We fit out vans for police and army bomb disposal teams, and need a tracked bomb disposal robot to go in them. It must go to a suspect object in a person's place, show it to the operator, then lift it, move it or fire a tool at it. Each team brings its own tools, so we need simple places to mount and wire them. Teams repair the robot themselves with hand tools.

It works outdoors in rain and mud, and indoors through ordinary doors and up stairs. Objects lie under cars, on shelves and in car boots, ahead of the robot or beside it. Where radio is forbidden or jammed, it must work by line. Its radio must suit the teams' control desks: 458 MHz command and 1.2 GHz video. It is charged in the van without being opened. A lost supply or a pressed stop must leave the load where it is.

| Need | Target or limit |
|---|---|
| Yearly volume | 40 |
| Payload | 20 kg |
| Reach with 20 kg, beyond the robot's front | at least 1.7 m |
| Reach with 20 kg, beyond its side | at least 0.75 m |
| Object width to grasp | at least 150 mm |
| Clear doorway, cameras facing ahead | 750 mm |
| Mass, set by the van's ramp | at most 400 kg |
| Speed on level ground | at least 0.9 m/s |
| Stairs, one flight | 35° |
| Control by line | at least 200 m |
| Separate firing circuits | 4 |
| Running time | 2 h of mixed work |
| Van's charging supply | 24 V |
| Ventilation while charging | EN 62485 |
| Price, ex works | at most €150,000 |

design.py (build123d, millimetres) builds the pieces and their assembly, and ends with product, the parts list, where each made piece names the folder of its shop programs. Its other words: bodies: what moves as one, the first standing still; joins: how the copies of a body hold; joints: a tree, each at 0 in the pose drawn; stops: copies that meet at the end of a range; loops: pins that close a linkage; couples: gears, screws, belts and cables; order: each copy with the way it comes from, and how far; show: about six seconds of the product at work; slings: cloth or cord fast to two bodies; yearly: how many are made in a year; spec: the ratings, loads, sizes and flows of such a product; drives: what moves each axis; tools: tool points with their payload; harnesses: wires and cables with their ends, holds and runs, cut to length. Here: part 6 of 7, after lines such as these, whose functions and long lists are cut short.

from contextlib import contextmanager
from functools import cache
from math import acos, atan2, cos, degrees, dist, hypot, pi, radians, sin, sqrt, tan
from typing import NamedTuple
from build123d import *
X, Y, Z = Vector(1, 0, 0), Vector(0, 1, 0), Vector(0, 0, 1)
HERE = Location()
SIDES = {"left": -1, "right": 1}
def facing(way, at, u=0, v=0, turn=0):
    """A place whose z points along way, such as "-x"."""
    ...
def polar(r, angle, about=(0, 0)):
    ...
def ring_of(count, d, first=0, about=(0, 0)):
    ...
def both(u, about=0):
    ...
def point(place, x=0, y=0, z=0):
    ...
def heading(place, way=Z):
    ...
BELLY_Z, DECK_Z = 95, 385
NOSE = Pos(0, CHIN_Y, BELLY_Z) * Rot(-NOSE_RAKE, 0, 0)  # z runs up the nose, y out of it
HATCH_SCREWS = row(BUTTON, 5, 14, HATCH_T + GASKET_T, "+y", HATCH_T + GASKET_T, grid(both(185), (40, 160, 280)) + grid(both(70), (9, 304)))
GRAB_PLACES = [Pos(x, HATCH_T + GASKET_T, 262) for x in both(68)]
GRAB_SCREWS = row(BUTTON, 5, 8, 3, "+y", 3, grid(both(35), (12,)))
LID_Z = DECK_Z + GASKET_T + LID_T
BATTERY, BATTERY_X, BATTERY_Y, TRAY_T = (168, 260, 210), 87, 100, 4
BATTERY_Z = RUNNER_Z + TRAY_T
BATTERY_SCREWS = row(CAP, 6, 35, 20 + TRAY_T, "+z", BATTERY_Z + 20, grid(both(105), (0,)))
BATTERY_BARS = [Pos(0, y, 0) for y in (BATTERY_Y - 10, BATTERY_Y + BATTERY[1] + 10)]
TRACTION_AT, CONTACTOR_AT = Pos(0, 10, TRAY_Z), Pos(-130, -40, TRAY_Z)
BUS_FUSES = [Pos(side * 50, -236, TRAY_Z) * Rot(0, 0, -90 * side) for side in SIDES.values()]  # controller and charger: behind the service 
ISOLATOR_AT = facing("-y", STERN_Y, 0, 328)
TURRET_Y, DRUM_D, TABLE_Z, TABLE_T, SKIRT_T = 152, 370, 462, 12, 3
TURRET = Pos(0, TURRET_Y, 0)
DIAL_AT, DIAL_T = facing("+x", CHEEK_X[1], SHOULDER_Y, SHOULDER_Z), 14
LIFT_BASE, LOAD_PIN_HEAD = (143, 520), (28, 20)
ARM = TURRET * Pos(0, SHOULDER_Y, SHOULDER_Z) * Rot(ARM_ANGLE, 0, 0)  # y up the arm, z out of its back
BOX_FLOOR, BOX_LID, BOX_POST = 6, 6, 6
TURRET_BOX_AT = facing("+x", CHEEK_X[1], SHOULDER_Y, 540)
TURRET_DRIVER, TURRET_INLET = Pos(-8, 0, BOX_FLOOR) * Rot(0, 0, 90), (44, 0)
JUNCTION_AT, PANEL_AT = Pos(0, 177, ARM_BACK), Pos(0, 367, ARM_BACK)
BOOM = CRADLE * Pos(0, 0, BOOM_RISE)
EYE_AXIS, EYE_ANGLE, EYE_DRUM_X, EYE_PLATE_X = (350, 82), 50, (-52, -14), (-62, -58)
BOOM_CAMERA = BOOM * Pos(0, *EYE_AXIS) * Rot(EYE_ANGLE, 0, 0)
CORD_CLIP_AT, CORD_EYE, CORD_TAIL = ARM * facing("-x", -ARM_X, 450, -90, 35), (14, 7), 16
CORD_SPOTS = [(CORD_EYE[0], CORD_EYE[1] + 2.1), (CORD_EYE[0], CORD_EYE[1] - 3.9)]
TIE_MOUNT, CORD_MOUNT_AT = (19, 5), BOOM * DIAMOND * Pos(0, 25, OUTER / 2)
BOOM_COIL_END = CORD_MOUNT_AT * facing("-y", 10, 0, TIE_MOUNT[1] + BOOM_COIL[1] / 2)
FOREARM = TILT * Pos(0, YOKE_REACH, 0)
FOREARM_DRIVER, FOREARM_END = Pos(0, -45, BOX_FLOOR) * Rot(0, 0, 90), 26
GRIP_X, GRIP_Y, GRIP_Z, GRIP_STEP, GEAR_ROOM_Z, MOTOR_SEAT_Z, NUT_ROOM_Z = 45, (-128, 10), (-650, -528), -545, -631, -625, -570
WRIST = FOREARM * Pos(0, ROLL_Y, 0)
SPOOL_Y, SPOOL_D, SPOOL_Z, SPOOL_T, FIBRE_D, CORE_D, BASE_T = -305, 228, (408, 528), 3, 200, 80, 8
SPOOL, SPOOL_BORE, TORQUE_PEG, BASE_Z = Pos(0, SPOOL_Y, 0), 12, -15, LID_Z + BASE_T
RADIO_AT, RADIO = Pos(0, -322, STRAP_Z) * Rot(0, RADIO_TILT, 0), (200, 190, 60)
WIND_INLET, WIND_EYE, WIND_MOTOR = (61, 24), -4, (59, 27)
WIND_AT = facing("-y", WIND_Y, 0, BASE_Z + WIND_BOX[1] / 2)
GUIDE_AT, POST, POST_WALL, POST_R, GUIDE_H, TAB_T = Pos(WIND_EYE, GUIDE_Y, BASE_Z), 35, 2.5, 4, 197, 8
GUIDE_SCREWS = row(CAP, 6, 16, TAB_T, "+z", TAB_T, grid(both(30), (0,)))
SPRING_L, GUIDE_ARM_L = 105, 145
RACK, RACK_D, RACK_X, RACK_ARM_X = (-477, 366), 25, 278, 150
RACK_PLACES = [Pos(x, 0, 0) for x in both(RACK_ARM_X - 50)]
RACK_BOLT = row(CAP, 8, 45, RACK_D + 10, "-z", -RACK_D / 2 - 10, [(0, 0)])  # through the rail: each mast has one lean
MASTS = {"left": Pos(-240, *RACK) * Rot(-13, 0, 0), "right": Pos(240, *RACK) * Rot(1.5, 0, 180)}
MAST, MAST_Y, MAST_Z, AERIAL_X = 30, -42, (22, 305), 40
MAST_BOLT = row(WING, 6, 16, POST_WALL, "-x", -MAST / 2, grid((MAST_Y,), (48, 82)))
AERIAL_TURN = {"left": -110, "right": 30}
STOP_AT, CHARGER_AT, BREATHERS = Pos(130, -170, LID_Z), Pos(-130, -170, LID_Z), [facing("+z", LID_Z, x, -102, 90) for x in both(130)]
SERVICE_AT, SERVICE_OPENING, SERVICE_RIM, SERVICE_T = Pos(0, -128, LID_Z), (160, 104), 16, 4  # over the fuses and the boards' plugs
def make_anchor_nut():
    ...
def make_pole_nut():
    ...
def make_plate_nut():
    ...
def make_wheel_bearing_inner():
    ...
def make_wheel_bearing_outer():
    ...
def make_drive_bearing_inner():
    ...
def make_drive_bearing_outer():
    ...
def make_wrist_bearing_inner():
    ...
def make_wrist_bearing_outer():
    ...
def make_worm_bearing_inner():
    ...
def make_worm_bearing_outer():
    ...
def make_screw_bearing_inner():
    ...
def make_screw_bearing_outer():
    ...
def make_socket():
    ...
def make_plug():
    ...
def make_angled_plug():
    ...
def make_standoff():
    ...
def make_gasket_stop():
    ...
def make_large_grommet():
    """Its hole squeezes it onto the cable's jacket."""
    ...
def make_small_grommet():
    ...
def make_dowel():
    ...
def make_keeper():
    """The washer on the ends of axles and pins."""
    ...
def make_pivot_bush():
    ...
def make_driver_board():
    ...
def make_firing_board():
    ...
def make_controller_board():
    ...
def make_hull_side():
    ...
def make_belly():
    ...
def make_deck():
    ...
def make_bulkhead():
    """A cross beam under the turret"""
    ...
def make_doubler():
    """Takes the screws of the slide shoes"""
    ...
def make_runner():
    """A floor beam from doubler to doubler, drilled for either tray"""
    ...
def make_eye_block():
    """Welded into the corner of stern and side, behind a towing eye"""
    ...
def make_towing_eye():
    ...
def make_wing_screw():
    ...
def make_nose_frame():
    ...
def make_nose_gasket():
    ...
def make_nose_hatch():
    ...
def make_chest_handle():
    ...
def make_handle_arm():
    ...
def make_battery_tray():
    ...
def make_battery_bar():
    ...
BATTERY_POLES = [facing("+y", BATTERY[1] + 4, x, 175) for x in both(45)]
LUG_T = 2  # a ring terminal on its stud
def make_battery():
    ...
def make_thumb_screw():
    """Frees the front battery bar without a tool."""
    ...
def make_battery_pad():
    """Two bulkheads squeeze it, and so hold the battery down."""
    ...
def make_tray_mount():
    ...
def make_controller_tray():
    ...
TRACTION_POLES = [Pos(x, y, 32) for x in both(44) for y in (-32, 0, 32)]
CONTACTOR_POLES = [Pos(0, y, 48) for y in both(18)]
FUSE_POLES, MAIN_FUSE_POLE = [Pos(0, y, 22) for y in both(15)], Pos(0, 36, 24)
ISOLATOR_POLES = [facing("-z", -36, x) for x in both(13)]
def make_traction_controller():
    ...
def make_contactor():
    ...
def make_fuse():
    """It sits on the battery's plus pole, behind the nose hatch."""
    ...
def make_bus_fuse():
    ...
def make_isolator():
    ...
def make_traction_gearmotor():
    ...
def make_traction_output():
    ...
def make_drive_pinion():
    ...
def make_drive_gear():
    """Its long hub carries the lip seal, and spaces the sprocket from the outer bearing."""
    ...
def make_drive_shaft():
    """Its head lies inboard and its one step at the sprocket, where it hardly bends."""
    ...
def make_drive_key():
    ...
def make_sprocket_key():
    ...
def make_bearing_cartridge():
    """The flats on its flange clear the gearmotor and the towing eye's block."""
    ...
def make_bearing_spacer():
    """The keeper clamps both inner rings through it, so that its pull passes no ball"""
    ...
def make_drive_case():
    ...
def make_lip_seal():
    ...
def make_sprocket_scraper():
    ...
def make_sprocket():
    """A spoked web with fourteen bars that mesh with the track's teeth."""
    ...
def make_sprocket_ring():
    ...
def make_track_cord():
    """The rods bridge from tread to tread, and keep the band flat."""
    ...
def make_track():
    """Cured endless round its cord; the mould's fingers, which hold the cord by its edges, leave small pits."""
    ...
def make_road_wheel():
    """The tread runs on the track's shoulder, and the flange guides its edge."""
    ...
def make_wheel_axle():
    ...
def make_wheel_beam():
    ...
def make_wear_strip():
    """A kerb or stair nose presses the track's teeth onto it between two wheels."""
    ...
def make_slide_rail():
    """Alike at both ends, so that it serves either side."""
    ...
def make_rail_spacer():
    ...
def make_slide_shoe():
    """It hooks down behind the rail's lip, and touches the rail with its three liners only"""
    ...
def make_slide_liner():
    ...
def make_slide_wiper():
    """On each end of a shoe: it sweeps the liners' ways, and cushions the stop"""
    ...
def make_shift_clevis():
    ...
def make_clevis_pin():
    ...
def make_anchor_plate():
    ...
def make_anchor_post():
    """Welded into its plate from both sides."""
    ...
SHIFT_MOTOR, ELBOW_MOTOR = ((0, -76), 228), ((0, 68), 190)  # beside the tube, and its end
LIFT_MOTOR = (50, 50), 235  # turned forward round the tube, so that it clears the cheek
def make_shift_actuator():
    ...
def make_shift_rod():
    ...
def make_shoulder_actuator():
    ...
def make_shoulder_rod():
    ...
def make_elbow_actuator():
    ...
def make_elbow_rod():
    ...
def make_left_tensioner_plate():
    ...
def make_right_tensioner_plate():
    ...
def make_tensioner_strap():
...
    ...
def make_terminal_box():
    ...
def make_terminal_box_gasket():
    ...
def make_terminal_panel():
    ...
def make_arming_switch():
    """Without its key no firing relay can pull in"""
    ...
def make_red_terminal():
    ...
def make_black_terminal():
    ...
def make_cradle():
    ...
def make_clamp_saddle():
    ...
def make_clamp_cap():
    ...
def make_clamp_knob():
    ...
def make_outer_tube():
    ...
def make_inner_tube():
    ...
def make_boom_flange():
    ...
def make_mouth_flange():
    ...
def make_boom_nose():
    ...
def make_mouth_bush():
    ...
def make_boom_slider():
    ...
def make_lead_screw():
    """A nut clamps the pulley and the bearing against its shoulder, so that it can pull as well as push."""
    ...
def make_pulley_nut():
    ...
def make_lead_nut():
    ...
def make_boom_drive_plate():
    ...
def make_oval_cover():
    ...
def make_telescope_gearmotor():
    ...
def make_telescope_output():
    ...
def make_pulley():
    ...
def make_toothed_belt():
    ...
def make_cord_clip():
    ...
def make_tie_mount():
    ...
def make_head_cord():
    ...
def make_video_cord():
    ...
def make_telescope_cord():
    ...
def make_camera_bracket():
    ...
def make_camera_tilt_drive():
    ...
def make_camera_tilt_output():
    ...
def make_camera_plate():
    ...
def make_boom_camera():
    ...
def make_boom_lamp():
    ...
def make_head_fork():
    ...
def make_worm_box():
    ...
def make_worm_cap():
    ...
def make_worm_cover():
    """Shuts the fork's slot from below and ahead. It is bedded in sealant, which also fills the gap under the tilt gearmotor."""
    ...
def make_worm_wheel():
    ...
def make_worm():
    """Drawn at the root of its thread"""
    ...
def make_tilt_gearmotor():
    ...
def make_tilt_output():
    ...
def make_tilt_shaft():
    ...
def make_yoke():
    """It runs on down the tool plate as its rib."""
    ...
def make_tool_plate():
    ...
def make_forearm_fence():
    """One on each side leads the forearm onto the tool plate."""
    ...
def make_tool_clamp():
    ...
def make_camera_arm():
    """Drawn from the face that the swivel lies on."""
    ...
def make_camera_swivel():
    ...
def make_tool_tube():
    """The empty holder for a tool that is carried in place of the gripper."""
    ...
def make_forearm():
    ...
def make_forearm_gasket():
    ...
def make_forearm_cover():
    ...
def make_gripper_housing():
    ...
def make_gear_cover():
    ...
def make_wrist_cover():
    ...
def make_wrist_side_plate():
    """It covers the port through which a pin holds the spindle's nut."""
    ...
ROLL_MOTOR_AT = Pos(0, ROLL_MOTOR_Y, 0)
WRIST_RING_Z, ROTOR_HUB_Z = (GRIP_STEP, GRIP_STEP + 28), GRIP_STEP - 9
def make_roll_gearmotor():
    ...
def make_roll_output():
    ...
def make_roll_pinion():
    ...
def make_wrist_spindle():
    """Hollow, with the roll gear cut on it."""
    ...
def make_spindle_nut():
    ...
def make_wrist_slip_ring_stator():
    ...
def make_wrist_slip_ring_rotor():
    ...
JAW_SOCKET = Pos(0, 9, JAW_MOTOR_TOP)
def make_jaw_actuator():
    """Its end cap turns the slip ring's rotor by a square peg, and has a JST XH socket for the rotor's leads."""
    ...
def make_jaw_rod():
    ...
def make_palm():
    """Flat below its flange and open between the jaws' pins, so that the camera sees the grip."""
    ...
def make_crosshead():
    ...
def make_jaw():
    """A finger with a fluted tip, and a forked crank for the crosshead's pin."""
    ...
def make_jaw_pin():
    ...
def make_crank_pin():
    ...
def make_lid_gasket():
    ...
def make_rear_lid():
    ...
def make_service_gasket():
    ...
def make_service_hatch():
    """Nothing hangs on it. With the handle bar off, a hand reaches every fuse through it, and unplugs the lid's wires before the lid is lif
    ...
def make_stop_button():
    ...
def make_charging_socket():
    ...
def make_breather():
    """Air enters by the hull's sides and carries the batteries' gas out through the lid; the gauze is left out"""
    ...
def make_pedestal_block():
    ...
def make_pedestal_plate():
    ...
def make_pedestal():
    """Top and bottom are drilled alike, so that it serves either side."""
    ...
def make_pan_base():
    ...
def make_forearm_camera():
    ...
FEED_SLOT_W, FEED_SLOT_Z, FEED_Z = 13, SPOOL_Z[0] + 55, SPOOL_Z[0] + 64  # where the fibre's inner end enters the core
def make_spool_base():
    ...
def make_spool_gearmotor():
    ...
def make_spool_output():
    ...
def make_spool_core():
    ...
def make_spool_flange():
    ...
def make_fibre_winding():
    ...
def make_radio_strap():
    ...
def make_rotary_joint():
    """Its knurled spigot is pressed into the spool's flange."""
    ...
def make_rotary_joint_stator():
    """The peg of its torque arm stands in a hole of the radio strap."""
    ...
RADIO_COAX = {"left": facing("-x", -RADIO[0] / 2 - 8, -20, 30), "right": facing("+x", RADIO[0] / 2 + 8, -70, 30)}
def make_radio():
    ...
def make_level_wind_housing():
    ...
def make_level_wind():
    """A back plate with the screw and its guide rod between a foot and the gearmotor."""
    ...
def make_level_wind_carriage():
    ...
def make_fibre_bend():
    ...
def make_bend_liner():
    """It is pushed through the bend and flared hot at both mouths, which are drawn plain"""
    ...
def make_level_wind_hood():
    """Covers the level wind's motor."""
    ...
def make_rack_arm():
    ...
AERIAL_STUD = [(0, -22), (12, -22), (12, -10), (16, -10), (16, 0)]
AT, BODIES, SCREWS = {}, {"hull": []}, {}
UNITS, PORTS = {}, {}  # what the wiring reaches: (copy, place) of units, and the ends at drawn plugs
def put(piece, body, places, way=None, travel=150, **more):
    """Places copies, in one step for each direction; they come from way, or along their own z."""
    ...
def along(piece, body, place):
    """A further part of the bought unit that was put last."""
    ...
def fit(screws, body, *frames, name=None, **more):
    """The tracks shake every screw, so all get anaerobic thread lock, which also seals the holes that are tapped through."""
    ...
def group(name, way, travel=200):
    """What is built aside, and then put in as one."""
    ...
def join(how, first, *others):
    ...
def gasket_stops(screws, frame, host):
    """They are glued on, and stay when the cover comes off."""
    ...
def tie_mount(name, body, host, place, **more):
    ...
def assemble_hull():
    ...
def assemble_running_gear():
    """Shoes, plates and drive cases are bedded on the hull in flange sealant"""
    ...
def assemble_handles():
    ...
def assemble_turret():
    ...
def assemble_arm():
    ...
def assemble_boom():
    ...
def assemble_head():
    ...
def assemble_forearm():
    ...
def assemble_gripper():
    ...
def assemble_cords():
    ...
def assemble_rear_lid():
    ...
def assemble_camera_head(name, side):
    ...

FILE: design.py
def assemble_masts():
    top = GUIDE_AT * Pos(0, 0, GUIDE_H + TAB_T)
    with group("guide column", Z):
        foot = put("Column plate", "hull", GUIDE_AT)
        join("weld", put("Guide column", "hull", GUIDE_AT), foot, put("Column plate", "hull", GUIDE_AT * Pos(0, 0, GUIDE_H)))  # MIG
    fit(GUIDE_SCREWS, "hull", GUIDE_AT)
    tie_mount("column", "hull", "Guide column-1", GUIDE_AT * facing("-x", -POST / 2, 0, 70, 70))
    put("Spring base", "hull", top)
    with group("guide arm", Z):
        join("press", put("Guide arm", "hull", top * Pos(0, 0, SPRING_L)), put("Guide funnel", "hull", top * Pos(0, 0, SPRING_L + GUIDE_ARM_L)))
    put("Rack rail", "hull", Pos(0, *RACK), X, 600)
    fit(RACK_BOLT.moved(Pos(0, *RACK)), "hull", *RACK_PLACES)
    for name, side in SIDES.items():
        frame = MASTS[name]
        plate = frame * Pos(0, MAST_Y, MAST_Z[1]) * Rot(0, 0, AERIAL_TURN[name])
        put("Mast foot", "hull", frame, side * X, 70)
        fit(RACK_BOLT, "hull", frame)
        with group(f"{name} mast", heading(frame)):
            join("weld", put("Mast", "hull", frame), put("Aerial plate", "hull", plate))
        put("Wing screw", "hull", MAST_BOLT.moved(frame).places, travel=25)
        place = plate * Pos(AERIAL_X, 0, TAB_T)
        UNITS[f"{name} aerial"] = put("Whip aerial" if side < 0 else "Aerial stalk", "hull", place), place
    along("Aerial radome", "hull", place)


def assemble_batteries():
    slide_in = {"path": [[0, 0, 1], [0, 600, 0]]}
    put("Battery tray", "hull", HERE, **slide_in)
    put("Battery bar", "hull", BATTERY_BARS[0], **slide_in)
    fit(BATTERY_SCREWS, "hull", BATTERY_BARS[0])
    for name, side in SIDES.items():
        with group(f"{name} battery", Y, 600):
            battery, foam = (put(piece, "hull", Pos(side * BATTERY_X, BATTERY_Y, BATTERY_Z)) for piece in ("Battery", "Battery pad"))
        join("glue", foam, battery)
        join("rests", battery, "Battery tray-1")  # and is shut in by the bars, doublers and bulkheads
    put("Battery bar", "hull", BATTERY_BARS[1], **slide_in)
    put("Thumb screw", "hull", BATTERY_SCREWS.moved(BATTERY_BARS[1]).places, travel=36)
    *lugs, plus = (place * pole for place in AT["Battery"] for pole in BATTERY_POLES)
    put("Pole nut", "hull", [place * Pos(0, 0, LUG_T) for place in lugs], travel=20)
    put("Fuse", "hull", plus)
    put("Nose gasket", "hull", NOSE, Y)
    gasket_stops(HATCH_SCREWS, NOSE, "Nose frame-1")
    put("Nose hatch", "hull", NOSE, Y)
    fit(HATCH_SCREWS, "hull", NOSE)
    put("Chest handle", "hull", [NOSE * place for place in GRAB_PLACES], Y)
    fit(GRAB_SCREWS.moved(*GRAB_PLACES), "hull", NOSE)


assemble_hull()
assemble_running_gear()
assemble_turret()
assemble_arm()
assemble_boom()
assemble_head()
assemble_forearm()
assemble_gripper()
assemble_cords()
assemble_batteries()
assemble_rear_lid()
for side_name, side_sign in SIDES.items():
    assemble_camera_head(side_name, side_sign)
assemble_masts()
assemble_handles()

# ---------------------------------------------------------------- wiring
# VBAT: two batteries in series, 24 V, fuse 100 A on the pole, isolator, all in 16 mm2. It feeds the contactor, and through a bus fuse of 20 A the controller board.
# The charging socket has the second bus fuse, ahead of the isolator: the robot is charged switched off.
# Traction: contactor > traction controller (2 x 60 A, set to draw 75 A at most) > both track motors; the controller board releases their brakes.
# Stop loop, fuse 2.5 A: the button breaks the contactor's coil and the feed of the track brakes, and opens each feed of the bus twice, by a relay and
# by the transistor that starts it softly. All drives stop and hold; the radio stays on.
# Bus: 24 V, return, CAN pair, video pair. Each driver measures its motors' currents and limits them to the motors' ratings; from these readings the
# controller slows the axes, so that a feed carries 8 A at most. Switches set each bridge's trip under what its lead bears: 3 A for roll, jaws and
# level wind, 6.5 A for slew, elbows, telescope and spool. Shift and shoulder start on up to 12 A, and their leads bear more than the feed's fuse.
# The brakes of each driver have a resettable fuse of 0.75 A.
# A driver takes the bus at J1 and passes it on at J2;
# its spur J3 [in brackets] has a resettable fuse of 1.5 A. Relays join one camera at a time to the radio; the last driver of each feed ends the CAN pair.
#   hull, slow fuse 8 A: shift driver (both shift actuators) [left pan-tilt head, camera, lamp] > spool driver (spool, level wind) [right head, camera, lamp]
#   arm, slow fuse 8 A: slip ring > turret driver (slew, shoulder) [shoulder encoder, load pin] > elbow driver (both elbow actuators) [firing board]
#       > boom driver (telescope) [boom camera, lamp] > head tilt servo > gripper driver (roll, jaws) [forearm camera]
# Firing: four circuits from an isolated 24 V store. Each pair of posts is shorted until the key, the arming command and its own command come together.
# Each axis lead carries the motor, its brake if it has one, and its position sensor, which the driver feeds with 3.3 V.
# On each board, like plugs have like pins, so that no lead fits where it does harm.
#   driver: bus Micro-Fit 2x3, spur Nano-Fit 2x3, axes Micro-Fit 2x4
#   controller: bus Micro-Fit 2x3, radio Nano-Fit 2x3, stop button Micro-Fit 2x2, coils Micro-Fit 2x1, traction CAN Micro-Fit 1x3
#   firing board: feed Micro-Fit 2x2, posts Micro-Fit 2x3 and 2x1, arming key Micro-Fit 1x3

BUS_NETS = ["+24V", "CANH", "VIDEO_P", "GND", "CANL", "VIDEO_N"]
BRANCH_NETS = {(piece, ref): {net: f"{net}_{name}" for net in nets} for piece, ref, name, nets in (  # behind a fuse or a video relay
    ("Driver board", "J2", "NEXT", ("VIDEO_P", "VIDEO_N")), ("Driver board", "J3", "SPUR", ("+24V", "VIDEO_P", "VIDEO_N")),
    ("Controller board", "J2", "HULL", ("+24V", "VIDEO_P", "VIDEO_N")), ("Controller board", "J3", "ARM", ("+24V", "VIDEO_P", "VIDEO_N")),
    ("Controller board", "J4", "RADIO", ("+24V",)))}
AXIS_PINS = {3: 4, 4: 5, 5: 6, 6: 8}
HEADER_PINS = {("Driver board", "J4"): AXIS_PINS, ("Driver board", "J5"): AXIS_PINS,  # a core's pin on the board, where it has another number than in the lead
               ("Controller board", "J5"): {2: 3}, ("Firing board", "J1"): {4: 3, 5: 4}}
SPUR_HEADERS = [("Driver board", "J3"), ("Controller board", "J4")]
CORE_COLOURS = ["red", "yellow", "white", "black", "green", "blue"]
HEAVY, LIGHT = {"kind": "6x0.75 robot cable", "d": 7.6}, {"kind": "6x0.25 robot cable", "d": 5.6}
HEAVY_BUS, LIGHT_BUS = ({**kind, "kind": kind["kind"].replace("robot", "screened twisted-pair robot")} for kind in (HEAVY, LIGHT))
HARNESSES = []

CUTS = {  # free lengths, from end to tie to end
    "Accessory terminals": [90, 60, 70, 90, 65, 75], "Arm bus": [460], "Arming loom": [85], "Battery link": [64], "Battery minus": [170, 490],
    "Battery plus": [195, 330, 450], "Boom camera feed": [295], "Boom camera lead": [590, 230], "Boom lamp lead": [305], "Bus fuse feed": [210],
    "Charge fuse feed": [240], "Charging feed": [220, 230], "Charging lead": [145, 145], "Contactor coil": [80], "Controller supply": [225, 125],
    "Encoder lead": [185], "Fibre link": [56, 215], "Fibre tail": [65], "Firing feed": [170], "Forearm bus": [410], "Forearm bus in loom": [170],
    "Forearm camera lead": [370], "Forearm camera loom": [170], "Forearm jaws loom": [42], "Head bus": [220], "Hull bus": [75], "Hull bus link": [100],
    "Isolator out": [400], "Jaw lead": [200], "Jaw rotor leads": [80], "Junction boom camera loom": [31], "Junction bus in loom": [90],
    "Junction bus link": [105], "Junction bus out loom": [70], "Junction left elbow loom": [50], "Junction right elbow loom": [85],
    "Junction telescope loom": [70], "Left aerial lead": [260], "Left brake": [185], "Left camera lead": [330], "Left elbow lead": [585],
    "Left head lead": [210], "Left head loom": [365], "Left lamp lead": [240], "Left motor black": [195], "Left motor red": [101], "Left pedestal loom": [120],
    "Left shift lead": [165], "Left side loom": [255, 150], "Level wind lead": [380], "Level wind loom": [350], "Lid terminals": [255, 235],
    "Load pin lead": [235, 135], "Radio lead": [345, 1560, 210], "Radio loom": [325], "Right aerial lead": [170], "Right brake": [185],
    "Right camera lead": [375], "Right elbow lead": [540], "Right head lead": [210], "Right head loom": [365], "Right lamp lead": [240],
    "Right motor black": [195], "Right motor red": [101], "Right pedestal loom": [120], "Right shift lead": [165], "Right side loom": [355, 150],
    "Roll motor lead": [33, 50], "Shoulder lead": [450], "Slew lead": [225], "Slip ring feed": [335, 90], "Slip ring lead": [103, 105],
    "Spool motor lead": [215], "Stop chain": [310], "Telescope lead": [225], "Traction CAN": [50], "Traction feed": [69], "Turret arm bus loom": [70],
    "Turret encoder loom": [80], "Turret shoulder loom": [48], "Turret slew loom": [50],
}


def axis_nets(axis):
    return [f"MOTOR_{axis}1", f"BRAKE_{axis}", f"MOTOR_{axis}2", "+3V3", "GND", f"POSITION_{axis}"]


def bus(amps):
    """The cores of a bus lead: net, pin, amps."""
    return [(net, pin, amps if pin in (1, 4) else 0.05) for pin, net in enumerate(BUS_NETS, 1)]


def axis_lead(axis, amps):
    return [(net, pin, amps if pin in (1, 3) else 0.3) for pin, net in enumerate(axis_nets(axis), 1)]


def body_of(copy):
    return next(body for body, copies in BODIES.items() if copy in copies)


def header_of(end):
    return end.get("board", "").split("-")[0], end.get("ref")


def header(name, ref):
    """The Micro-Fit plugs have contacts for 8.5 A."""
    end = {"board": UNITS[name][0], "ref": ref, "keyed": "series and pin count by use; those of one use by label and the lead's length"}
    return end if header_of(end) in SPUR_HEADERS else end | {"amps": 8.5}


def pin_on(end, pin):
    return HEADER_PINS.get(header_of(end), {}).get(pin, pin)


def cups(name):
    """The solder cups behind a panel socket."""
    copy, place = UNITS[name]
    return {"on": copy, "by": "solder", "at": point(place, z=-10), "out": -heading(place), "pins": {str(k): point(place, *p, -10) for k, p in enumerate(ring_of(6, 7), 1)}}


def flying(copy, place):
    """Where a unit's own lead leaves it."""
    return {"on": copy, "by": "lead", "at": place.position, "out": heading(place)}


def motor_end(name, motor):
    copy, place = UNITS[name]
    return flying(copy, place * Pos(*motor[0], motor[1]))


def eyelet(copy, place, out, layer=0):
    return {"on": copy, "by": "ring M6", "at": point(place, z=LUG_T * layer), "out": out, "row": heading(place)}


def tie(name, d):
    """A cable tie round a bundle so thick, on the mount of that name."""
    copy, place = UNITS[name]
    return {"tie": copy, "at": point(place, z=TIE_MOUNT[1] + d / 2 + 0.2), "along": heading(place, Y)}


def harness(name, start, end, via, after, cover=None, **more):
    """One run from start to end, by points and ties."""
    lengths, holds = iter(CUTS.get(name, [0] * 9)), {}
    run = ["a", next(lengths)]
    for step in via:
        if isinstance(step, dict):
            holds[f"t{len(holds) + 1}"] = step
            run += [f"t{len(holds)}", next(lengths)]
        else:
            run.append(Vector(step))
    run = {"via": [*run, "b"], **({"cover": cover} if cover else {})}
    HARNESSES.append({"name": name, **({"after": after} if after else {}), "ends": {"a": start, "b": end}, "holds": holds, "runs": [run], **more})


def carries_bus(cores):
    return any(net == "CANH" for net, _, _ in cores)


def seen_at(end, net):
    """A bus net's name on the board at that end."""
    return BRANCH_NETS.get(header_of(end), {}).get(net, net)


def named(start, end, cores):
    """Cores whose nets bear both their names, where the ends differ."""
    return [(">".join(dict.fromkeys((seen_at(start, net), seen_at(end, net)))), pin, amps) for net, pin, amps in cores]


def cable(name, start, end, cores, *via, kind=LIGHT, after=None):
    if carries_bus(cores):
        kind = HEAVY_BUS if kind is HEAVY else LIGHT_BUS
    cores = named(start, end, cores)
    listed = [[net, str(pin), str(pin), CORE_COLOURS[pin - 1], amps] for net, pin, amps in cores]
    harness(name, start, end, via, after, cables=[{**kind, "from": "a", "to": "b", "cores": listed}])


def loom(name, start, end, cores, after, *via):
    """Single wires inside a housing: a bus is twisted in pairs, others are braided where they are led round corners."""
    gauge = lambda amps: 18 if amps > 3 else 22 if amps > 0.05 else 26  # each bears more than the fuse or trip ahead of it
    harness(name, start, end, via, after, "twisted" if carries_bus(cores) else "braid" if len(via) > 1 else None,
            wires=[[net, f"a.{pin_on(start, pin)}", f"b.{pin_on(end, pin)}", f"AWG{gauge(amps)} PTFE {CORE_COLOURS[pin - 1]}", amps] for net, pin, amps in named(start, end, cores)])


def sealed_lead(name, start, grommet_at, end, cores, after):
    """A unit's cable whose jacket ends just inside the grommet that seals it; its cores go on to a board."""
    outside, inside = CUTS.get(name, (0, 0))
    HARNESSES.append({"name": name, "after": after, "ends": {"a": start, "b": end, "s": {"by": "strip", "at": point(grommet_at, z=5), "along": heading(grommet_at), "body": body_of(end["board"])}},
                      "runs": [["a", outside, point(grommet_at, z=-12), "s"], ["s", inside, "b"]],
                      "cables": [{**(HEAVY_BUS if carries_bus(cores) else HEAVY), "from": "a", "to": "s", "cores": [[net, str(pin), str(pin), CORE_COLOURS[pin - 1], amps] for net, pin, amps in cores]}],
                      "wires": [[net, f"s.{pin}", f"b.{pin_on(end, pin)}", f"0.75 mm2 flex {CORE_COLOURS[pin - 1]}", amps] for net, pin, amps in cores]})


def charging_lead(name, plug_end, plus, minus, after, *ways):
    """One half of the charging line; the two halves part under the service hatch."""
    runs = [["a", length, *map(Vector, way), end] for length, way, end in zip(CUTS.get(name, (0, 0)), ways, ("plus", "minus"))]
    HARNESSES.append({"name": name, "after": after, "ends": {"a": {"by": "XT60", "at": point(SERVICE_AT, -35, -35, -100), "row": X, **plug_end}, "plus": plus, "minus": minus}, "runs": runs,
                      "wires": [["CHARGE", "a.2", "plus.1", "AWG12 silicone red", 15], ["GND", "a.1", "minus.1", "AWG12 silicone black", 15]]})


def wire_supply():
    after = "Battery bar-2"
    poles = [(f"Battery-{k + 1}", place * pole) for k, place in enumerate(AT["Battery"]) for pole in BATTERY_POLES]
    bench = UNITS["spool driver"][0]  # the contactor's studs are made up before the tray slides in
    bus_fuse, charge_fuse = ([(f"Bus fuse-{k}", place * pole) for pole in FUSE_POLES] for k, place in enumerate(BUS_FUSES, 1))
    switch = [("Isolator-1", ISOLATOR_AT * pole) for pole in ISOLATOR_POLES]
    relay = [("Contactor-1", CONTACTOR_AT * pole) for pole in CONTACTOR_POLES]
    drive_poles = [("Traction controller-1", TRACTION_AT * pole) for pole in TRACTION_POLES]

    def strap(name, net, start, end, *via, size="16 mm2 silicone red", amps=75, after=after):
        harness(name, start, end, via, after, wires=[[net, "a.1", "b.1", size, amps]])

    strap("Battery link", "+12V_LINK", eyelet(*poles[1], X), eyelet(*poles[2], -X))
    strap("Battery plus", "FUSED", eyelet("Fuse-1", AT["Fuse"][0] * MAIN_FUSE_POLE, Vector(1, 0, 1).normalized()) | {"after": "Fuse-1"}, eyelet(*switch[1], -Z),
          (180, 345, 295), tie("right battery mount", 7.6), (182, 130, 280), (160, 70, 200), tie("tray mount", 7.6), (120, -140, 180), (60, -270, 205), (20, -325, 245), after="Isolator-1")
    strap("Battery minus", "GND", eyelet(*poles[0], -X) | {"after": after}, eyelet(*drive_poles[3], -X),
          (-180, 345, 295), tie("left battery mount", 7.6), (-180, 110, 305), (-120, 80, 320), (-10, 40, 280), (-5, -15, 205), size="16 mm2 silicone black", after="Isolator-1")
    strap("Isolator out", "VBAT", eyelet(*switch[0], -Z) | {"after": "Isolator-1"}, eyelet(*relay[0], X), (-15, -320, 245), (-45, -230, 215), (-70, -110, 205), after=bench)
    strap("Traction feed", "B+", eyelet(*relay[1], X), eyelet(*drive_poles[0], -X), after=bench)
    strap("Bus fuse feed", "VBAT", eyelet(*relay[0], -Y, 1), eyelet(*bus_fuse[1], -X), (-132, -190, 168), amps=18, after=bench)
    strap("Charge fuse feed", "FUSED", eyelet(*switch[1], X, 1), eyelet(*charge_fuse[0], -Y), (52, -352, 280), (35, -310, 200), amps=15, after="Isolator-1")
    HARNESSES.append({"name": "Controller supply", "after": after,
                      "ends": {"a": {"board": "Controller board-1", "ref": "J1"}, "plus": eyelet(*bus_fuse[0], Y), "minus": eyelet(*drive_poles[3], X, 1)},
                      "runs": [["a", length, Vector(way), end] for length, way, end in zip(CUTS.get("Controller supply", (0, 0)), ((0, -140, 215), (85, -45, 195)), ("plus", "minus"))],
                      "wires": [["VBAT", "a.2", "plus.1", "AWG12 silicone red", 18], ["GND", "a.1", "minus.1", "AWG12 silicone black", 18]]})
    charging_lead("Charging feed", {"out": -Z, "mates": "Charging lead.a"}, eyelet(*charge_fuse[1], Y), eyelet(*drive_poles[3], -Y, 2), after, [], [(-20, -110, 225)])
    for k, (name, side) in enumerate(SIDES.items()):
        copy, place = UNITS[f"{name} motor"]
        title = name.capitalize()
        for n, colour in enumerate(("red", "black")):
            strap(f"{title} motor {colour}", f"M{k + 1}{'+-'[n]}", flying(copy, place * facing("+y", 232, side * (20 - 25 * n), -92)), eyelet(*drive_poles[3 * k + 2 - n], side * X),
                  *[(side * 125, 62, 235), (side * 125, 45, 185)] * n, size=f"16 mm2 silicone {colour}", amps=37)
        loom(f"{title} brake", header("controller", f"J{7 + k}"), flying(copy, place * facing("-z", -116, 0, 214)), [(f"BRAKE_{title[0]}", 1, 0.6), ("GND", 2, 0.6)], after)
        loom(f"{title} side loom", header("shift driver", f"J{4 + k}"), cups(f"{name} side"), axis_lead("AB"[k], 6), after, (side * 120, -170, 195), tie(f"{name} side mount", 4), (side * 160, 60, 200))
    loom("Contactor coil", header("controller", "J6"), flying("Contactor-1", CONTACTOR_AT * facing("+x", 22, 0, 20)), [("COIL", 1, 0.3), ("GND", 2, 0.3)], after)
    loom("Traction CAN", header("controller", "J9"), flying("Traction controller-1", TRACTION_AT * Pos(-18, -40, 28)), [("CANH", 1, 0.05), ("CANL", 2, 0.05)], after)
    loom("Hull bus", header("controller", "J2"), header("shift driver", "J1"), bus(8), after)
    loom("Hull bus link", header("shift driver", "J2"), header("spool driver", "J1"), bus(5), after)
    loom("Slip ring feed", header("controller", "J3"), flying("Slip ring stator-1", TURRET * facing("-z", DECK_Z)), bus(8), "Slip ring stator-1", (0, -90, 260), (0, -20, 315), tie("deck mount", 4.6), (0, 135, 358))


def wire_lid():
    """The lid is wired on the bench. Each of its leads ends in a plug, which goes in and out through the service hatch while the lid is screwed down."""
    after, closed = "Charging socket-1", {"after": "@rear lid"}
    button = {"on": "Stop button-1", "by": "solder", "at": point(STOP_AT, z=-24), "out": -Z, "row": Y, "pitch": 6}
    loom("Stop chain", header("controller", "J5") | closed, button, [("STOP_OUT", 1, 1.6), ("COIL", 2, 1.6)], after, (50, -130, 300), (80, -160, 345))
    poles = [{"on": "Charging socket-1", "by": "solder", "at": point(CHARGER_AT, 0, y, -14), "out": -Z} for y in both(4)]
    charging_lead("Charging lead", {"out": Z, "mates": "Charging feed.a", **closed}, *poles, after, *[[point(CHARGER_AT, 55, y, -42)] for y in both(4)])
    loom("Radio loom", header("controller", "J4") | closed, cups("lid radio"), bus(1), after, (40, -190, 300), (95, -235, 352))
    loom("Spool motor lead", header("spool driver", "J4") | closed, flying("Spool gearmotor-1", SPOOL * facing("+y", 21, 0, LID_Z - 95)), axis_lead("A", 3.4), after)
    loom("Level wind loom", header("spool driver", "J5") | closed, cups("lid level wind"), axis_lead("B", 0.3), after, (0, -215, 300), (-95, -235, 352))
    for driver, (name, side) in zip(("shift driver", "spool driver"), SIDES.items()):
        loom(f"{name.capitalize()} head loom", header(driver, "J3") | closed, cups(f"lid {name} head"), bus(1), after, (side * 45, -255, 300), (side * 100, -340, 352))


def wire_rear():
    for name, side in SIDES.items():
        title, (pan_base, base), (aerial, foot) = name.capitalize(), UNITS[f"{name} pan"], UNITS[f"{name} aerial"]
        shift, case = UNITS[f"{name} shift"]
        cable(f"{title} shift lead", PORTS[f"{name} side"], flying(shift, case * Pos(-side * 32, SHIFT_MOTOR[0][1], 70) * Rot(0, -side * 30, 0)), axis_lead("AB"[side > 0], 6), kind=HEAVY)
        cable(f"{title} head lead", PORTS[f"lid {name} head"], PORTS[f"{name} pedestal"], bus(1), (side * 165, -435, 424), (side * 205, -420, 418), (side * 217, -365, 435))
        loom(f"{title} pedestal loom", cups(f"{name} pedestal"), flying(pan_base, base * facing("-z", 0, 0, 22)), bus(1), pan_base)
        cable(f"{title} camera lead", PORTS[f"{name} housing"], PORTS[f"{name} camera in"], bus(0.7),
              point(base, -28 - side * 75, -110, 70), point(base, -14 - side * 35, -175, 70), point(base, side * 30, -145, 105))
        cable(f"{title} lamp lead", PORTS[f"{name} camera out"], PORTS[f"{name} lamp"], bus(0.5),
              *[PORTS[f"{name} {end}"]["at"] + PORTS[f"{name} {end}"]["out"] * far for end, far in (("camera out", 75), ("lamp", 40))])
        jack = RADIO_AT * RADIO_COAX[name]
        ends = [{"on": copy, "by": "SMA", "at": place.position, "out": heading(place)} for copy, place in (("Radio-1", jack), (aerial, foot * facing("-z", AERIAL_STUD[0][1])))]
        harness(f"{title} aerial lead", *ends, [point(jack, z=45) - 35 * Y, point(foot, z=-85) + Vector(-side * 20, 20, 0)], None, cables=[{"kind": "coax RG316", "d": 3, "from": "a", "to": "b", "amps": 0.1}])
    jack = RADIO_AT * facing("+y", RADIO[1] / 2, -65, 30)
    harness("Fibre link", flying("Rotary joint stator-1", SPOOL * facing("+y", 7, 0, SPOOL_Z[1] + 18)), {"on": "Radio-1", "by": "LC", "at": jack.position, "out": Y},
            [tie("fibre mount", 2), (-3, -175, 555), (-30, -135, 578)], None, cables=[{"kind": "fibre", "d": 2, "from": "a", "to": "b"}])
    harness("Fibre tail", flying("Fibre winding-1", SPOOL * facing("+x", -CORE_D / 2, 0, FEED_Z)), flying("Rotary joint-1", SPOOL * facing("-z", SPOOL_Z[1] - 14)),
            [], "Rotary joint-1", cables=[{"kind": "fibre", "d": 2, "from": "a", "to": "b"}])
    cable("Level wind lead", PORTS["lid level wind"] | {"fitted_in_place": True}, flying("Level wind-1", WIND_AT * facing("-x", -30, *WIND_INLET)), axis_lead("B", 0.3), (-148, -270, 505), (-146, -380, 480), (-105, -465, 515))
    cable("Radio lead", PORTS["radio"], PORTS["lid radio"], bus(1), (45, -475, 598), (0, -515, 615), (-55, -550, 580), tie("column mount", HEAVY["d"]), (-120, -650, 310), (-215, -640, 170), (-170, -630, 70), (-10, -630, 40),
          (120, -630, 100), (150, -630, 360), (140, -570, 550), (125, -480, 600), tie("radio mount", HEAVY["d"]), (135, -280, 560), kind=HEAVY)


def wire_turret():
    after = UNITS["turret encoder"][0]
    sealed_lead("Slip ring lead", flying("Slip ring rotor-1", TURRET * Pos(0, 0, TABLE_Z)), TURRET * TURRET_BOX_AT * Pos(*TURRET_INLET, BOX_FLOOR), header("turret driver", "J1"), bus(8), after)
    for name, ref, cores in (("arm bus", "J2", bus(8)), ("encoder", "J3", bus(0.1)), ("slew", "J4", axis_lead("A", 4)), ("shoulder", "J5", axis_lead("B", 8))):
        loom(f"Turret {name} loom", header("turret driver", ref), cups(f"turret {name}"), cores, after)
    cable("Encoder lead", PORTS["turret encoder"], PORTS["encoder"], bus(0.1), (104, 75, 638), (118, 55, 668), (134, 90, 695))
    (load_pin, place), jack = UNITS["load pin"], TURRET * DIAL_AT * ENCODER_OUT
    cores = [[net, pin, pin, colour, 0.05] for net, pin, colour in (("+24V", "2", "red"), ("GND", "3", "black"), ("CANH", "4", "white"), ("CANL", "5", "blue"))]  # CiA 303
    harness("Load pin lead", flying(load_pin, place * Pos(0, 0, LOAD_PIN_HEAD[1])), {"on": "Shoulder encoder-1", "by": "M12 5", "at": jack.position, "out": heading(jack)},
            [(80, 315, 505), (125, 310, 485), (138, 255, 500), tie("turret mount", 4.6), (128, 262, 620)], None,
            cables=[{"kind": "4x0.25 screened twisted-pair cable", "d": 4.6, "from": "a", "to": "b", "cores": cores}])
    cable("Slew lead", PORTS["turret slew"], flying("Slew gearmotor-1", TURRET * facing("-y", 8, -98, TABLE_Z + 28)), axis_lead("A", 4), (0, 75, 500), (-75, 92, 490), kind=HEAVY)
    cable("Shoulder lead", PORTS["turret shoulder"], motor_end("lift", LIFT_MOTOR), axis_lead("B", 8), (110, 300, 660), (110, 370, 790), (70, 445, 790), kind=HEAVY)
    cable("Arm bus", PORTS["turret arm bus"], PORTS["arm bus in"], bus(8), (200, 70, 600), (225, 80, 730), (195, 190, 825), kind=HEAVY)


def wire_arm():
    after = UNITS["arm bus out"][0]
    loom("Junction bus link", header("elbow driver", "J2"), header("boom driver", "J1"), bus(8), after)
    for name, driver, ref, cores in (("bus in", "elbow", "J1", bus(8)), ("left elbow", "elbow", "J4", axis_lead("A", 4)), ("right elbow", "elbow", "J5", axis_lead("B", 4)),
                                     ("bus out", "boom", "J2", bus(6.5)), ("boom camera", "boom", "J3", bus(1)), ("telescope", "boom", "J4", axis_lead("A", 6))):
        loom(f"Junction {name} loom", header(f"{driver} driver", ref), cups(f"arm {name}"), cores, after)
    for name, side in SIDES.items():
        cable(f"{name.capitalize()} elbow lead", PORTS[f"arm {name} elbow"], motor_end(f"{name} elbow", ELBOW_MOTOR), axis_lead("AB"[side > 0], 4),
              (side * 125, 280, 1000), (side * 160, 330, 1130), (side * 165, 330, 1240), (side * 125, 325, 1280), kind=HEAVY)
    cable("Telescope lead", flying("Telescope cord-1", BOOM_COIL_END * facing("-z", 0)), PORTS["telescope"], axis_lead("A", 6), point(BOOM, 65, 80, 12), kind=LIGHT | {"kind": "6x0.5 robot cable"})
    cable("Boom camera lead", PORTS["arm boom camera"], PORTS["camera drive"], bus(1), (80, 335, 1050), (160, 385, 1150), (160, 420, 1300), (70, 455, 1370), tie("boom mount", LIGHT["d"]))
    cable("Boom camera feed", flying("Camera tilt drive-1", BOOM * facing("+y", EYE_AXIS[0] + 48, -42, EYE_AXIS[1])), flying("Boom camera-1", BOOM_CAMERA * facing("+y", 60, -124, -28)), bus(0.7),
          point(BOOM, -60, 460, 60), point(BOOM, -115, 500, 100), point(BOOM, -128, 455, 145))
    cable("Boom lamp lead", PORTS["boom camera"], PORTS["boom lamp"], bus(0.5), (-172, 700, 1325), (-160, 665, 1230), (-122, 655, 1182))
    cable("Head bus", PORTS["arm bus out"], flying("Head cord-1", CORD_CLIP_AT * facing("-y", -CORD_TAIL, *CORD_SPOTS[0])), bus(6.5), kind=HEAVY)


def wire_terminals():
    posts = {f"{kind[0]}{k + 1}": {"on": f"{kind} terminal-{k + 1}", "by": "solder", "at": point(place, z=-9), "out": -heading(place, Y if k < 3 else Z)}
             for kind in ("Red", "Black") for k, place in enumerate(AT[f"{kind} terminal"])}
    hole, after = [point(ARM * JUNCTION_AT, 0, y, LINK_HOLE_Z) for y in (95, 76)], UNITS["firing"][0]
    for name, ref, circuits, via in (("Accessory terminals", "J2", (1, 2, 3), []), ("Lid terminals", "J3", (4,), hole)):
        ends, lengths = [f"{pole}{k}" for pole in "RB" for k in circuits], iter(CUTS.get(name, [0] * 6))
        HARNESSES.append({"name": name, "after": after, "ends": {"a": header("firing", ref), **{end: posts[end] for end in ends}}, "runs": [["a", next(lengths), *via, end] for end in ends],
                          "wires": [[f"POST_{end}", f"a.{pin}", f"{end}.1", f"AWG22 PTFE {'red' if end[0] == 'R' else 'black'}", 2] for pin, end in enumerate(ends, 1)]})
    loom("Firing feed", header("firing", "J1") | {"fitted_in_place": True}, header("elbow driver", "J3"), [core for core in bus(0.3) if "VIDEO" not in core[0]], after, *hole)
    key = {"on": "Arming switch-1", "by": "solder", "at": point(AT["Arming switch"][0], z=-12), "out": -heading(ARM), "row": X, "pitch": 5}
    loom("Arming loom", header("firing", "J4"), key, [("+24V", 1, 0.3), ("KEYED", 2, 0.3)], after)


def wire_forearm():
    after, jaws = "@wrist cover", [core for core in axis_lead("B", 1.7) if "BRAKE" not in core[0]]
    for name, ref, cores in (("bus in", "J1", bus(3.5)), ("camera", "J3", bus(0.3)), ("jaws", "J5", jaws)):
        loom(f"Forearm {name} loom", header("gripper driver", ref), cups(f"forearm {name}"), cores, after)
    motor = FOREARM * ROLL_MOTOR_AT
    sealed_lead("Roll motor lead", flying("Roll gearmotor-1", motor * Pos(0, 0, MOTOR_SEAT_Z + 95)), motor * Pos(0, 0, GRIP_Z[1] + FOREARM_END), header("gripper driver", "J4"), axis_lead("A", 1.7), after)
    cable("Forearm bus", PORTS["head out"], PORTS["forearm bus in"], bus(3.5), (150, 1010, 1370), (135, 1000, 1240), (88, 928, 1120), kind=HEAVY)
    cable("Forearm camera lead", PORTS["forearm camera"], PORTS["tool camera"], bus(0.3),
          point(FOREARM, -100, -70, -220), point(FOREARM, -105, 30, -185), point(FOREARM, -55, 125, -170))
    cable("Jaw lead", PORTS["forearm jaws"], flying("Wrist slip ring stator-1", WRIST * Pos(0, 0, WRIST_RING_Z[1])), jaws, (65, 1005, 935), (20, 995, 885))
    cap = {"on": "Jaw actuator-1", "by": "JST XH 5", "at": point(WRIST * JAW_SOCKET), "out": Z, "row": X}
    harness("Jaw rotor leads", flying("Wrist slip ring rotor-1", WRIST * facing("+y", 4, 0, ROTOR_HUB_Z + 3)), cap,
            [point(WRIST, *polar(11, 150 + 80 * k), ROTOR_HUB_Z - 2 * k) for k in range(4)], "@hand",
            wires=[[net, f"a.{pin}", f"b.{k}", f"AWG24 silicone {CORE_COLOURS[pin - 1]}", amps] for k, (net, pin, amps) in enumerate(jaws, 1)])


wire_supply()
wire_lid()
wire_rear()
wire_turret()
wire_arm()
wire_terminals()
wire_forearm()

if __name__ == "__main__":
    assembly = Compound(children=[
        AT["Belly"][0] * make_belly(),  # Belly-1
        *[place * make_hull_side() for place in AT["Hull side"]],  # Hull side
        *[place * make_doubler() for place in AT["Doubler"]],  # Doubler
        *[place * make_runner() for place in AT["Runner"]],  # Runner
        *[place * make_eye_block() for place in AT["Eye block"]],  # Eye block
        *[place * make_bulkhead() for place in AT["Bulkhead"]],  # Bulkhead
        AT["Nose frame"][0] * make_nose_frame(),  # Nose frame-1
        AT["Deck"][0] * make_deck(),  # Deck-1
        *[place * make_tie_mount() for place in AT["Tie mount"]],  # Tie mount
        *[place * make_tray_mount() for place in AT["Tray mount"]],  # Tray mount
        AT["Controller tray"][0] * make_controller_tray(),  # Controller tray-1
        AT["Traction controller"][0] * make_traction_controller(),  # Traction controller-1
        AT["Contactor"][0] * make_contactor(),  # Contactor-1
        *[place * make_bus_fuse() for place in AT["Bus fuse"]],  # Bus fuse
        *[place * make_standoff() for place in AT["Standoff"]],  # Standoff
        AT["Controller board"][0] * make_controller_board(),  # Controller board-1
        *[place * make_driver_board() for place in AT["Driver board"]],  # Driver board
        *[place * make_rack_arm() for place in AT["Rack arm"]],  # Rack arm
        *[place * make_towing_eye() for place in AT["Towing eye"]],  # Towing eye
        *[place * make_wing_screw() for place in AT["Wing screw"]],  # Wing screw
        *[place * make_breather() for place in AT["Breather"]],  # Breather
        AT["Isolator"][0] * make_isolator(),  # Isolator-1
        *[place * make_handle_arm() for place in AT["Handle arm"]],  # Handle arm
        *[place * make_slide_shoe() for place in AT["Slide shoe"]],  # Slide shoe
        *[place * make_slide_liner() for place in AT["Slide liner"]],  # Slide liner
        *[place * make_slide_wiper() for place in AT["Slide wiper"]],  # Slide wiper
        *[place * make_wheel_beam() for place in AT["Wheel beam"]],  # Wheel beam
        *[place * make_wear_strip() for place in AT["Wear strip"]],  # Wear strip
        *[place * make_wheel_axle() for place in AT["Wheel axle"]],  # Wheel axle
        *[place * make_wheel_bearing_outer() for place in AT["Wheel bearing outer"]],  # Wheel bearing outer
        *[place * make_wheel_bearing_inner() for place in AT["Wheel bearing inner"]],  # Wheel bearing inner
        *[place * make_road_wheel() for place in AT["Road wheel"]],  # Road wheel
        *[place * make_keeper() for place in AT["Keeper"]],  # Keeper
        *[place * make_rail_spacer() for place in AT["Rail spacer"]],  # Rail spacer
        *[place * make_slide_rail() for place in AT["Slide rail"]],  # Slide rail
        *[place * make_dowel() for place in AT["Dowel"]],  # Dowel
        *[place * make_shift_clevis() for place in AT["Shift clevis"]],  # Shift clevis
        AT["Left tensioner plate"][0] * make_left_tensioner_plate(),  # Left tensioner plate-1
        *[place * make_tensioner_strap() for place in AT["Tensioner strap"]],  # Tensioner strap
        *[place * make_plate_nut() for place in AT["Plate nut"]],  # Plate nut
        *[place * make_anchor_plate() for place in AT["Anchor plate"]],  # Anchor plate
        *[place * make_anchor_post() for place in AT["Anchor post"]],  # Anchor post
        *[place * make_anchor_nut() for place in AT["Anchor nut"]],  # Anchor nut
        *[place * make_bearing_cartridge() for place in AT["Bearing cartridge"]],  # Bearing cartridge
        *[place * make_drive_bearing_outer() for place in AT["Drive bearing outer"]],  # Drive bearing outer
        *[place * make_drive_bearing_inner() for place in AT["Drive bearing inner"]],  # Drive bearing inner
        *[place * make_bearing_spacer() for place in AT["Bearing spacer"]],  # Bearing spacer
        *[place * make_drive_shaft() for place in AT["Drive shaft"]],  # Drive shaft
        *[place * make_traction_gearmotor() for place in AT["Traction gearmotor"]],  # Traction gearmotor
        *[place * make_traction_output() for place in AT["Traction output"]],  # Traction output
        *[place * make_drive_key() for place in AT["Drive key"]],  # Drive key
        *[place * make_sprocket_key() for place in AT["Sprocket key"]],  # Sprocket key
        *[place * make_drive_gear() for place in AT["Drive gear"]],  # Drive gear
        *[place * make_drive_pinion() for place in AT["Drive pinion"]],  # Drive pinion
        *[place * make_drive_case() for place in AT["Drive case"]],  # Drive case
        *[place * make_lip_seal() for place in AT["Lip seal"]],  # Lip seal
        *[place * make_sprocket() for place in AT["Sprocket"]],  # Sprocket
        *[place * make_sprocket_ring() for place in AT["Sprocket ring"]],  # Sprocket ring
        *[place * make_sprocket_scraper() for place in AT["Sprocket scraper"]],  # Sprocket scraper
        *[place * make_socket() for place in AT["Socket"]],  # Socket
        *[place * make_angled_plug() for place in AT["Angled plug"]],  # Angled plug
        *[place * make_shift_actuator() for place in AT["Shift actuator"]],  # Shift actuator
        *[place * make_shift_rod() for place in AT["Shift rod"]],  # Shift rod
        *[place * make_clevis_pin() for place in AT["Clevis pin"]],  # Clevis pin
        *[place * make_guide_post() for place in AT["Guide post"]],  # Guide post
        *[place * make_tensioner_housing() for place in AT["Tensioner housing"]],  # Tensioner housing
        *[place * make_guide_bush() for place in AT["Guide bush"]],  # Guide bush
        *[place * make_tensioner_bridge() for place in AT["Tensioner bridge"]],  # Tensioner bridge
        *[place * make_tensioner_stem() for place in AT["Tensioner stem"]],  # Tensioner stem
        *[place * make_guide_rod() for place in AT["Guide rod"]],  # Guide rod
        *[place * make_gas_spring() for place in AT["Gas spring"]],  # Gas spring
        *[place * make_gas_spring_rod() for place in AT["Gas spring rod"]],  # Gas spring rod
        *[place * make_idler_carrier() for place in AT["Idler carrier"]],  # Idler carrier
        *[place * make_actuator_guard() for place in AT["Actuator guard"]],  # Actuator guard
        *[place * make_track_cord() for place in AT["Track cord"]],  # Track cord

        *[place * make_track() for place in AT["Track"]],  # Track
        AT["Right tensioner plate"][0] * make_right_tensioner_plate(),  # Right tensioner plate-1
        AT["Slip ring stator"][0] * make_slip_ring_stator(),  # Slip ring stator-1
        AT["Slip ring rotor"][0] * make_slip_ring_rotor(),  # Slip ring rotor-1
        AT["Slew gear"][0] * make_slew_gear(),  # Slew gear-1
        AT["Slewing ring inner"][0] * make_slewing_ring_inner(),  # Slewing ring inner-1
        AT["Slewing ring outer"][0] * make_slewing_ring_outer(),  # Slewing ring outer-1
        AT["Turret plate"][0] * make_turret_plate(),  # Turret plate-1
        AT["Turret skirt"][0] * make_turret_skirt(),  # Turret skirt-1
        AT["Left cheek"][0] * make_left_cheek(),  # Left cheek-1
        AT["Right cheek"][0] * make_right_cheek(),  # Right cheek-1
        AT["Cheek tie"][0] * make_cheek_tie(),  # Cheek tie-1
        AT["Shoulder clevis"][0] * make_shoulder_clevis(),  # Shoulder clevis-1
        AT["Shoulder actuator"][0] * make_shoulder_actuator(),  # Shoulder actuator-1
        AT["Shoulder rod"][0] * make_shoulder_rod(),  # Shoulder rod-1
        AT["Load pin"][0] * make_load_pin(),  # Load pin-1
        AT["Slew gearmotor"][0] * make_slew_gearmotor(),  # Slew gearmotor-1
        AT["Slew output"][0] * make_slew_output(),  # Slew output-1
        AT["Slew pinion"][0] * make_slew_pinion(),  # Slew pinion-1
        AT["Turret box"][0] * make_turret_box(),  # Turret box-1
        *[place * make_large_grommet() for place in AT["Large grommet"]],  # Large grommet
        AT["Turret box gasket"][0] * make_turret_box_gasket(),  # Turret box gasket-1
        AT["Turret box lid"][0] * make_turret_box_lid(),  # Turret box lid-1
        *[place * make_pivot_bush() for place in AT["Pivot bush"]],  # Pivot bush
        AT["Arm web"][0] * make_arm_web(),  # Arm web-1
        *[place * make_arm_side() for place in AT["Arm side"]],  # Arm side
        AT["Arm floor"][0] * make_arm_floor(),  # Arm floor-1
        AT["Shoulder hub"][0] * make_shoulder_hub(),  # Shoulder hub-1
        AT["Elbow hub"][0] * make_elbow_hub(),  # Elbow hub-1
        AT["Shoulder pin"][0] * make_shoulder_pin(),  # Shoulder pin-1
        AT["Cheek cover"][0] * make_cheek_cover(),  # Cheek cover-1
        AT["Encoder magnet"][0] * make_encoder_magnet(),  # Encoder magnet-1
        AT["Encoder cover"][0] * make_encoder_cover(),  # Encoder cover-1
        AT["Shoulder encoder"][0] * make_shoulder_encoder(),  # Shoulder encoder-1
        AT["Terminal box"][0] * make_terminal_box(),  # Terminal box-1
        AT["Junction box"][0] * make_junction_box(),  # Junction box-1
        *[place * make_small_grommet() for place in AT["Small grommet"]],  # Small grommet
        AT["Firing board"][0] * make_firing_board(),  # Firing board-1
        AT["Terminal box gasket"][0] * make_terminal_box_gasket(),  # Terminal box gasket-1
        AT["Terminal panel"][0] * make_terminal_panel(),  # Terminal panel-1
        *[place * make_red_terminal() for place in AT["Red terminal"]],  # Red terminal
        *[place * make_black_terminal() for place in AT["Black terminal"]],  # Black terminal
        AT["Arming switch"][0] * make_arming_switch(),  # Arming switch-1
        AT["Junction box gasket"][0] * make_junction_box_gasket(),  # Junction box gasket-1
        AT["Junction box lid"][0] * make_junction_box_lid(),  # Junction box lid-1
        *[place * make_plug() for place in AT["Plug"]],  # Plug
        AT["Cradle"][0] * make_cradle(),  # Cradle-1
        *[place * make_clamp_saddle() for place in AT["Clamp saddle"]],  # Clamp saddle
        AT["Elbow pin"][0] * make_elbow_pin(),  # Elbow pin-1
        *[place * make_rod_spacer() for place in AT["Rod spacer"]],  # Rod spacer
        *[place * make_cross_shaft() for place in AT["Cross shaft"]],  # Cross shaft
        *[place * make_arm_spacer() for place in AT["Arm spacer"]],  # Arm spacer
        *[place * make_cradle_spacer() for place in AT["Cradle spacer"]],  # Cradle spacer
        *[place * make_elbow_actuator() for place in AT["Elbow actuator"]],  # Elbow actuator
        *[place * make_elbow_rod() for place in AT["Elbow rod"]],  # Elbow rod
        AT["Outer tube"][0] * make_outer_tube(),  # Outer tube-1
        AT["Boom flange"][0] * make_boom_flange(),  # Boom flange-1
        AT["Mouth flange"][0] * make_mouth_flange(),  # Mouth flange-1
        AT["Inner tube"][0] * make_inner_tube(),  # Inner tube-1
        AT["Boom nose"][0] * make_boom_nose(),  # Boom nose-1
        AT["Mouth bush"][0] * make_mouth_bush(),  # Mouth bush-1
        AT["Boom slider"][0] * make_boom_slider(),  # Boom slider-1
        AT["Lead nut"][0] * make_lead_nut(),  # Lead nut-1
        AT["Lead screw"][0] * make_lead_screw(),  # Lead screw-1
        AT["Screw bearing outer"][0] * make_screw_bearing_outer(),  # Screw bearing outer-1
        AT["Screw bearing inner"][0] * make_screw_bearing_inner(),  # Screw bearing inner-1
        AT["Boom drive plate"][0] * make_boom_drive_plate(),  # Boom drive plate-1
        AT["Telescope gearmotor"][0] * make_telescope_gearmotor(),  # Telescope gearmotor-1
        AT["Telescope output"][0] * make_telescope_output(),  # Telescope output-1
        *[place * make_pulley() for place in AT["Pulley"]],  # Pulley
        AT["Pulley nut"][0] * make_pulley_nut(),  # Pulley nut-1
        AT["Toothed belt"][0] * make_toothed_belt(),  # Toothed belt-1
        AT["Oval cover"][0] * make_oval_cover(),  # Oval cover-1
        *[place * make_clamp_cap() for place in AT["Clamp cap"]],  # Clamp cap
        *[place * make_clamp_knob() for place in AT["Clamp knob"]],  # Clamp knob
        AT["Camera bracket"][0] * make_camera_bracket(),  # Camera bracket-1
        AT["Camera tilt drive"][0] * make_camera_tilt_drive(),  # Camera tilt drive-1
        AT["Camera tilt output"][0] * make_camera_tilt_output(),  # Camera tilt output-1
        AT["Camera plate"][0] * make_camera_plate(),  # Camera plate-1
        AT["Boom camera"][0] * make_boom_camera(),  # Boom camera-1
        AT["Boom lamp"][0] * make_boom_lamp(),  # Boom lamp-1
        AT["Head fork"][0] * make_head_fork(),  # Head fork-1
        AT["Worm wheel"][0] * make_worm_wheel(),  # Worm wheel-1
        AT["Tilt shaft"][0] * make_tilt_shaft(),  # Tilt shaft-1
        AT["Worm box"][0] * make_worm_box(),  # Worm box-1
        AT["Worm"][0] * make_worm(),  # Worm-1
        *[place * make_worm_bearing_outer() for place in AT["Worm bearing outer"]],  # Worm bearing outer
        *[place * make_worm_bearing_inner() for place in AT["Worm bearing inner"]],  # Worm bearing inner
        AT["Worm cap"][0] * make_worm_cap(),  # Worm cap-1
        AT["Tilt gearmotor"][0] * make_tilt_gearmotor(),  # Tilt gearmotor-1
        AT["Tilt output"][0] * make_tilt_output(),  # Tilt output-1
        AT["Worm cover"][0] * make_worm_cover(),  # Worm cover-1
        *[place * make_yoke() for place in AT["Yoke"]],  # Yoke
        AT["Tool plate"][0] * make_tool_plate(),  # Tool plate-1
        AT["Tool clamp"][0] * make_tool_clamp(),  # Tool clamp-1
        AT["Tool tube"][0] * make_tool_tube(),  # Tool tube-1
        AT["Camera arm"][0] * make_camera_arm(),  # Camera arm-1
        AT["Camera swivel"][0] * make_camera_swivel(),  # Camera swivel-1
        AT["Forearm camera"][0] * make_forearm_camera(),  # Forearm camera-1
        *[place * make_forearm_fence() for place in AT["Forearm fence"]],  # Forearm fence
        AT["Forearm"][0] * make_forearm(),  # Forearm-1
        AT["Gripper housing"][0] * make_gripper_housing(),  # Gripper housing-1
        AT["Roll gearmotor"][0] * make_roll_gearmotor(),  # Roll gearmotor-1
        AT["Roll output"][0] * make_roll_output(),  # Roll output-1
        *[place * make_wrist_bearing_outer() for place in AT["Wrist bearing outer"]],  # Wrist bearing outer
        *[place * make_wrist_bearing_inner() for place in AT["Wrist bearing inner"]],  # Wrist bearing inner
        AT["Roll pinion"][0] * make_roll_pinion(),  # Roll pinion-1
        AT["Wrist spindle"][0] * make_wrist_spindle(),  # Wrist spindle-1
        AT["Spindle nut"][0] * make_spindle_nut(),  # Spindle nut-1
        AT["Gear cover"][0] * make_gear_cover(),  # Gear cover-1
        AT["Palm"][0] * make_palm(),  # Palm-1
        AT["Jaw actuator"][0] * make_jaw_actuator(),  # Jaw actuator-1
        AT["Jaw rod"][0] * make_jaw_rod(),  # Jaw rod-1
        AT["Crosshead"][0] * make_crosshead(),  # Crosshead-1
        *[place * make_crank_pin() for place in AT["Crank pin"]],  # Crank pin
        *[place * make_jaw() for place in AT["Jaw"]],  # Jaw
        *[place * make_jaw_pin() for place in AT["Jaw pin"]],  # Jaw pin
        AT["Wrist cover"][0] * make_wrist_cover(),  # Wrist cover-1
        AT["Wrist slip ring stator"][0] * make_wrist_slip_ring_stator(),  # Wrist slip ring stator-1
        AT["Wrist slip ring rotor"][0] * make_wrist_slip_ring_rotor(),  # Wrist slip ring rotor-1
        *[place * make_wrist_side_plate() for place in AT["Wrist side plate"]],  # Wrist side plate
        AT["Forearm gasket"][0] * make_forearm_gasket(),  # Forearm gasket-1
        AT["Forearm cover"][0] * make_forearm_cover(),  # Forearm cover-1
        AT["Telescope cord"][0] * make_telescope_cord(),  # Telescope cord-1
        AT["Cord clip"][0] * make_cord_clip(),  # Cord clip-1
        AT["Head cord"][0] * make_head_cord(),  # Head cord-1
        AT["Video cord"][0] * make_video_cord(),  # Video cord-1
        AT["Battery tray"][0] * make_battery_tray(),  # Battery tray-1
        *[place * make_battery_bar() for place in AT["Battery bar"]],  # Battery bar
        *[place * make_battery() for place in AT["Battery"]],  # Battery
        *[place * make_battery_pad() for place in AT["Battery pad"]],  # Battery pad
        *[place * make_thumb_screw() for place in AT["Thumb screw"]],  # Thumb screw
        *[place * make_pole_nut() for place in AT["Pole nut"]],  # Pole nut
        AT["Fuse"][0] * make_fuse(),  # Fuse-1
        AT["Nose gasket"][0] * make_nose_gasket(),  # Nose gasket-1
        *[place * make_gasket_stop() for place in AT["Gasket stop"]],  # Gasket stop
        AT["Nose hatch"][0] * make_nose_hatch(),  # Nose hatch-1
        *[place * make_chest_handle() for place in AT["Chest handle"]],  # Chest handle
        AT["Lid gasket"][0] * make_lid_gasket(),  # Lid gasket-1
        AT["Rear lid"][0] * make_rear_lid(),  # Rear lid-1
        *[place * make_pedestal_block() for place in AT["Pedestal block"]],  # Pedestal block
        AT["Spool gearmotor"][0] * make_spool_gearmotor(),  # Spool gearmotor-1
        AT["Spool output"][0] * make_spool_output(),  # Spool output-1
        AT["Stop button"][0] * make_stop_button(),  # Stop button-1
        AT["Charging socket"][0] * make_charging_socket(),  # Charging socket-1
        AT["Service gasket"][0] * make_service_gasket(),  # Service gasket-1
        AT["Service hatch"][0] * make_service_hatch(),  # Service hatch-1
        AT["Spool base"][0] * make_spool_base(),  # Spool base-1
        AT["Level wind housing"][0] * make_level_wind_housing(),  # Level wind housing-1
        AT["Level wind"][0] * make_level_wind(),  # Level wind-1
        AT["Level wind carriage"][0] * make_level_wind_carriage(),  # Level wind carriage-1
        AT["Fibre bend"][0] * make_fibre_bend(),  # Fibre bend-1
        AT["Bend liner"][0] * make_bend_liner(),  # Bend liner-1
        AT["Level wind hood"][0] * make_level_wind_hood(),  # Level wind hood-1
        AT["Spool core"][0] * make_spool_core(),  # Spool core-1
        *[place * make_spool_flange() for place in AT["Spool flange"]],  # Spool flange
        AT["Fibre winding"][0] * make_fibre_winding(),  # Fibre winding-1
        AT["Rotary joint"][0] * make_rotary_joint(),  # Rotary joint-1
        AT["Rotary joint stator"][0] * make_rotary_joint_stator(),  # Rotary joint stator-1
        AT["Radio strap"][0] * make_radio_strap(),  # Radio strap-1
        AT["Radio"][0] * make_radio(),  # Radio-1
        *[place * make_pedestal_plate() for place in AT["Pedestal plate"]],  # Pedestal plate
        *[place * make_pedestal() for place in AT["Pedestal"]],  # Pedestal
        *[place * make_pan_base() for place in AT["Pan base"]],  # Pan base
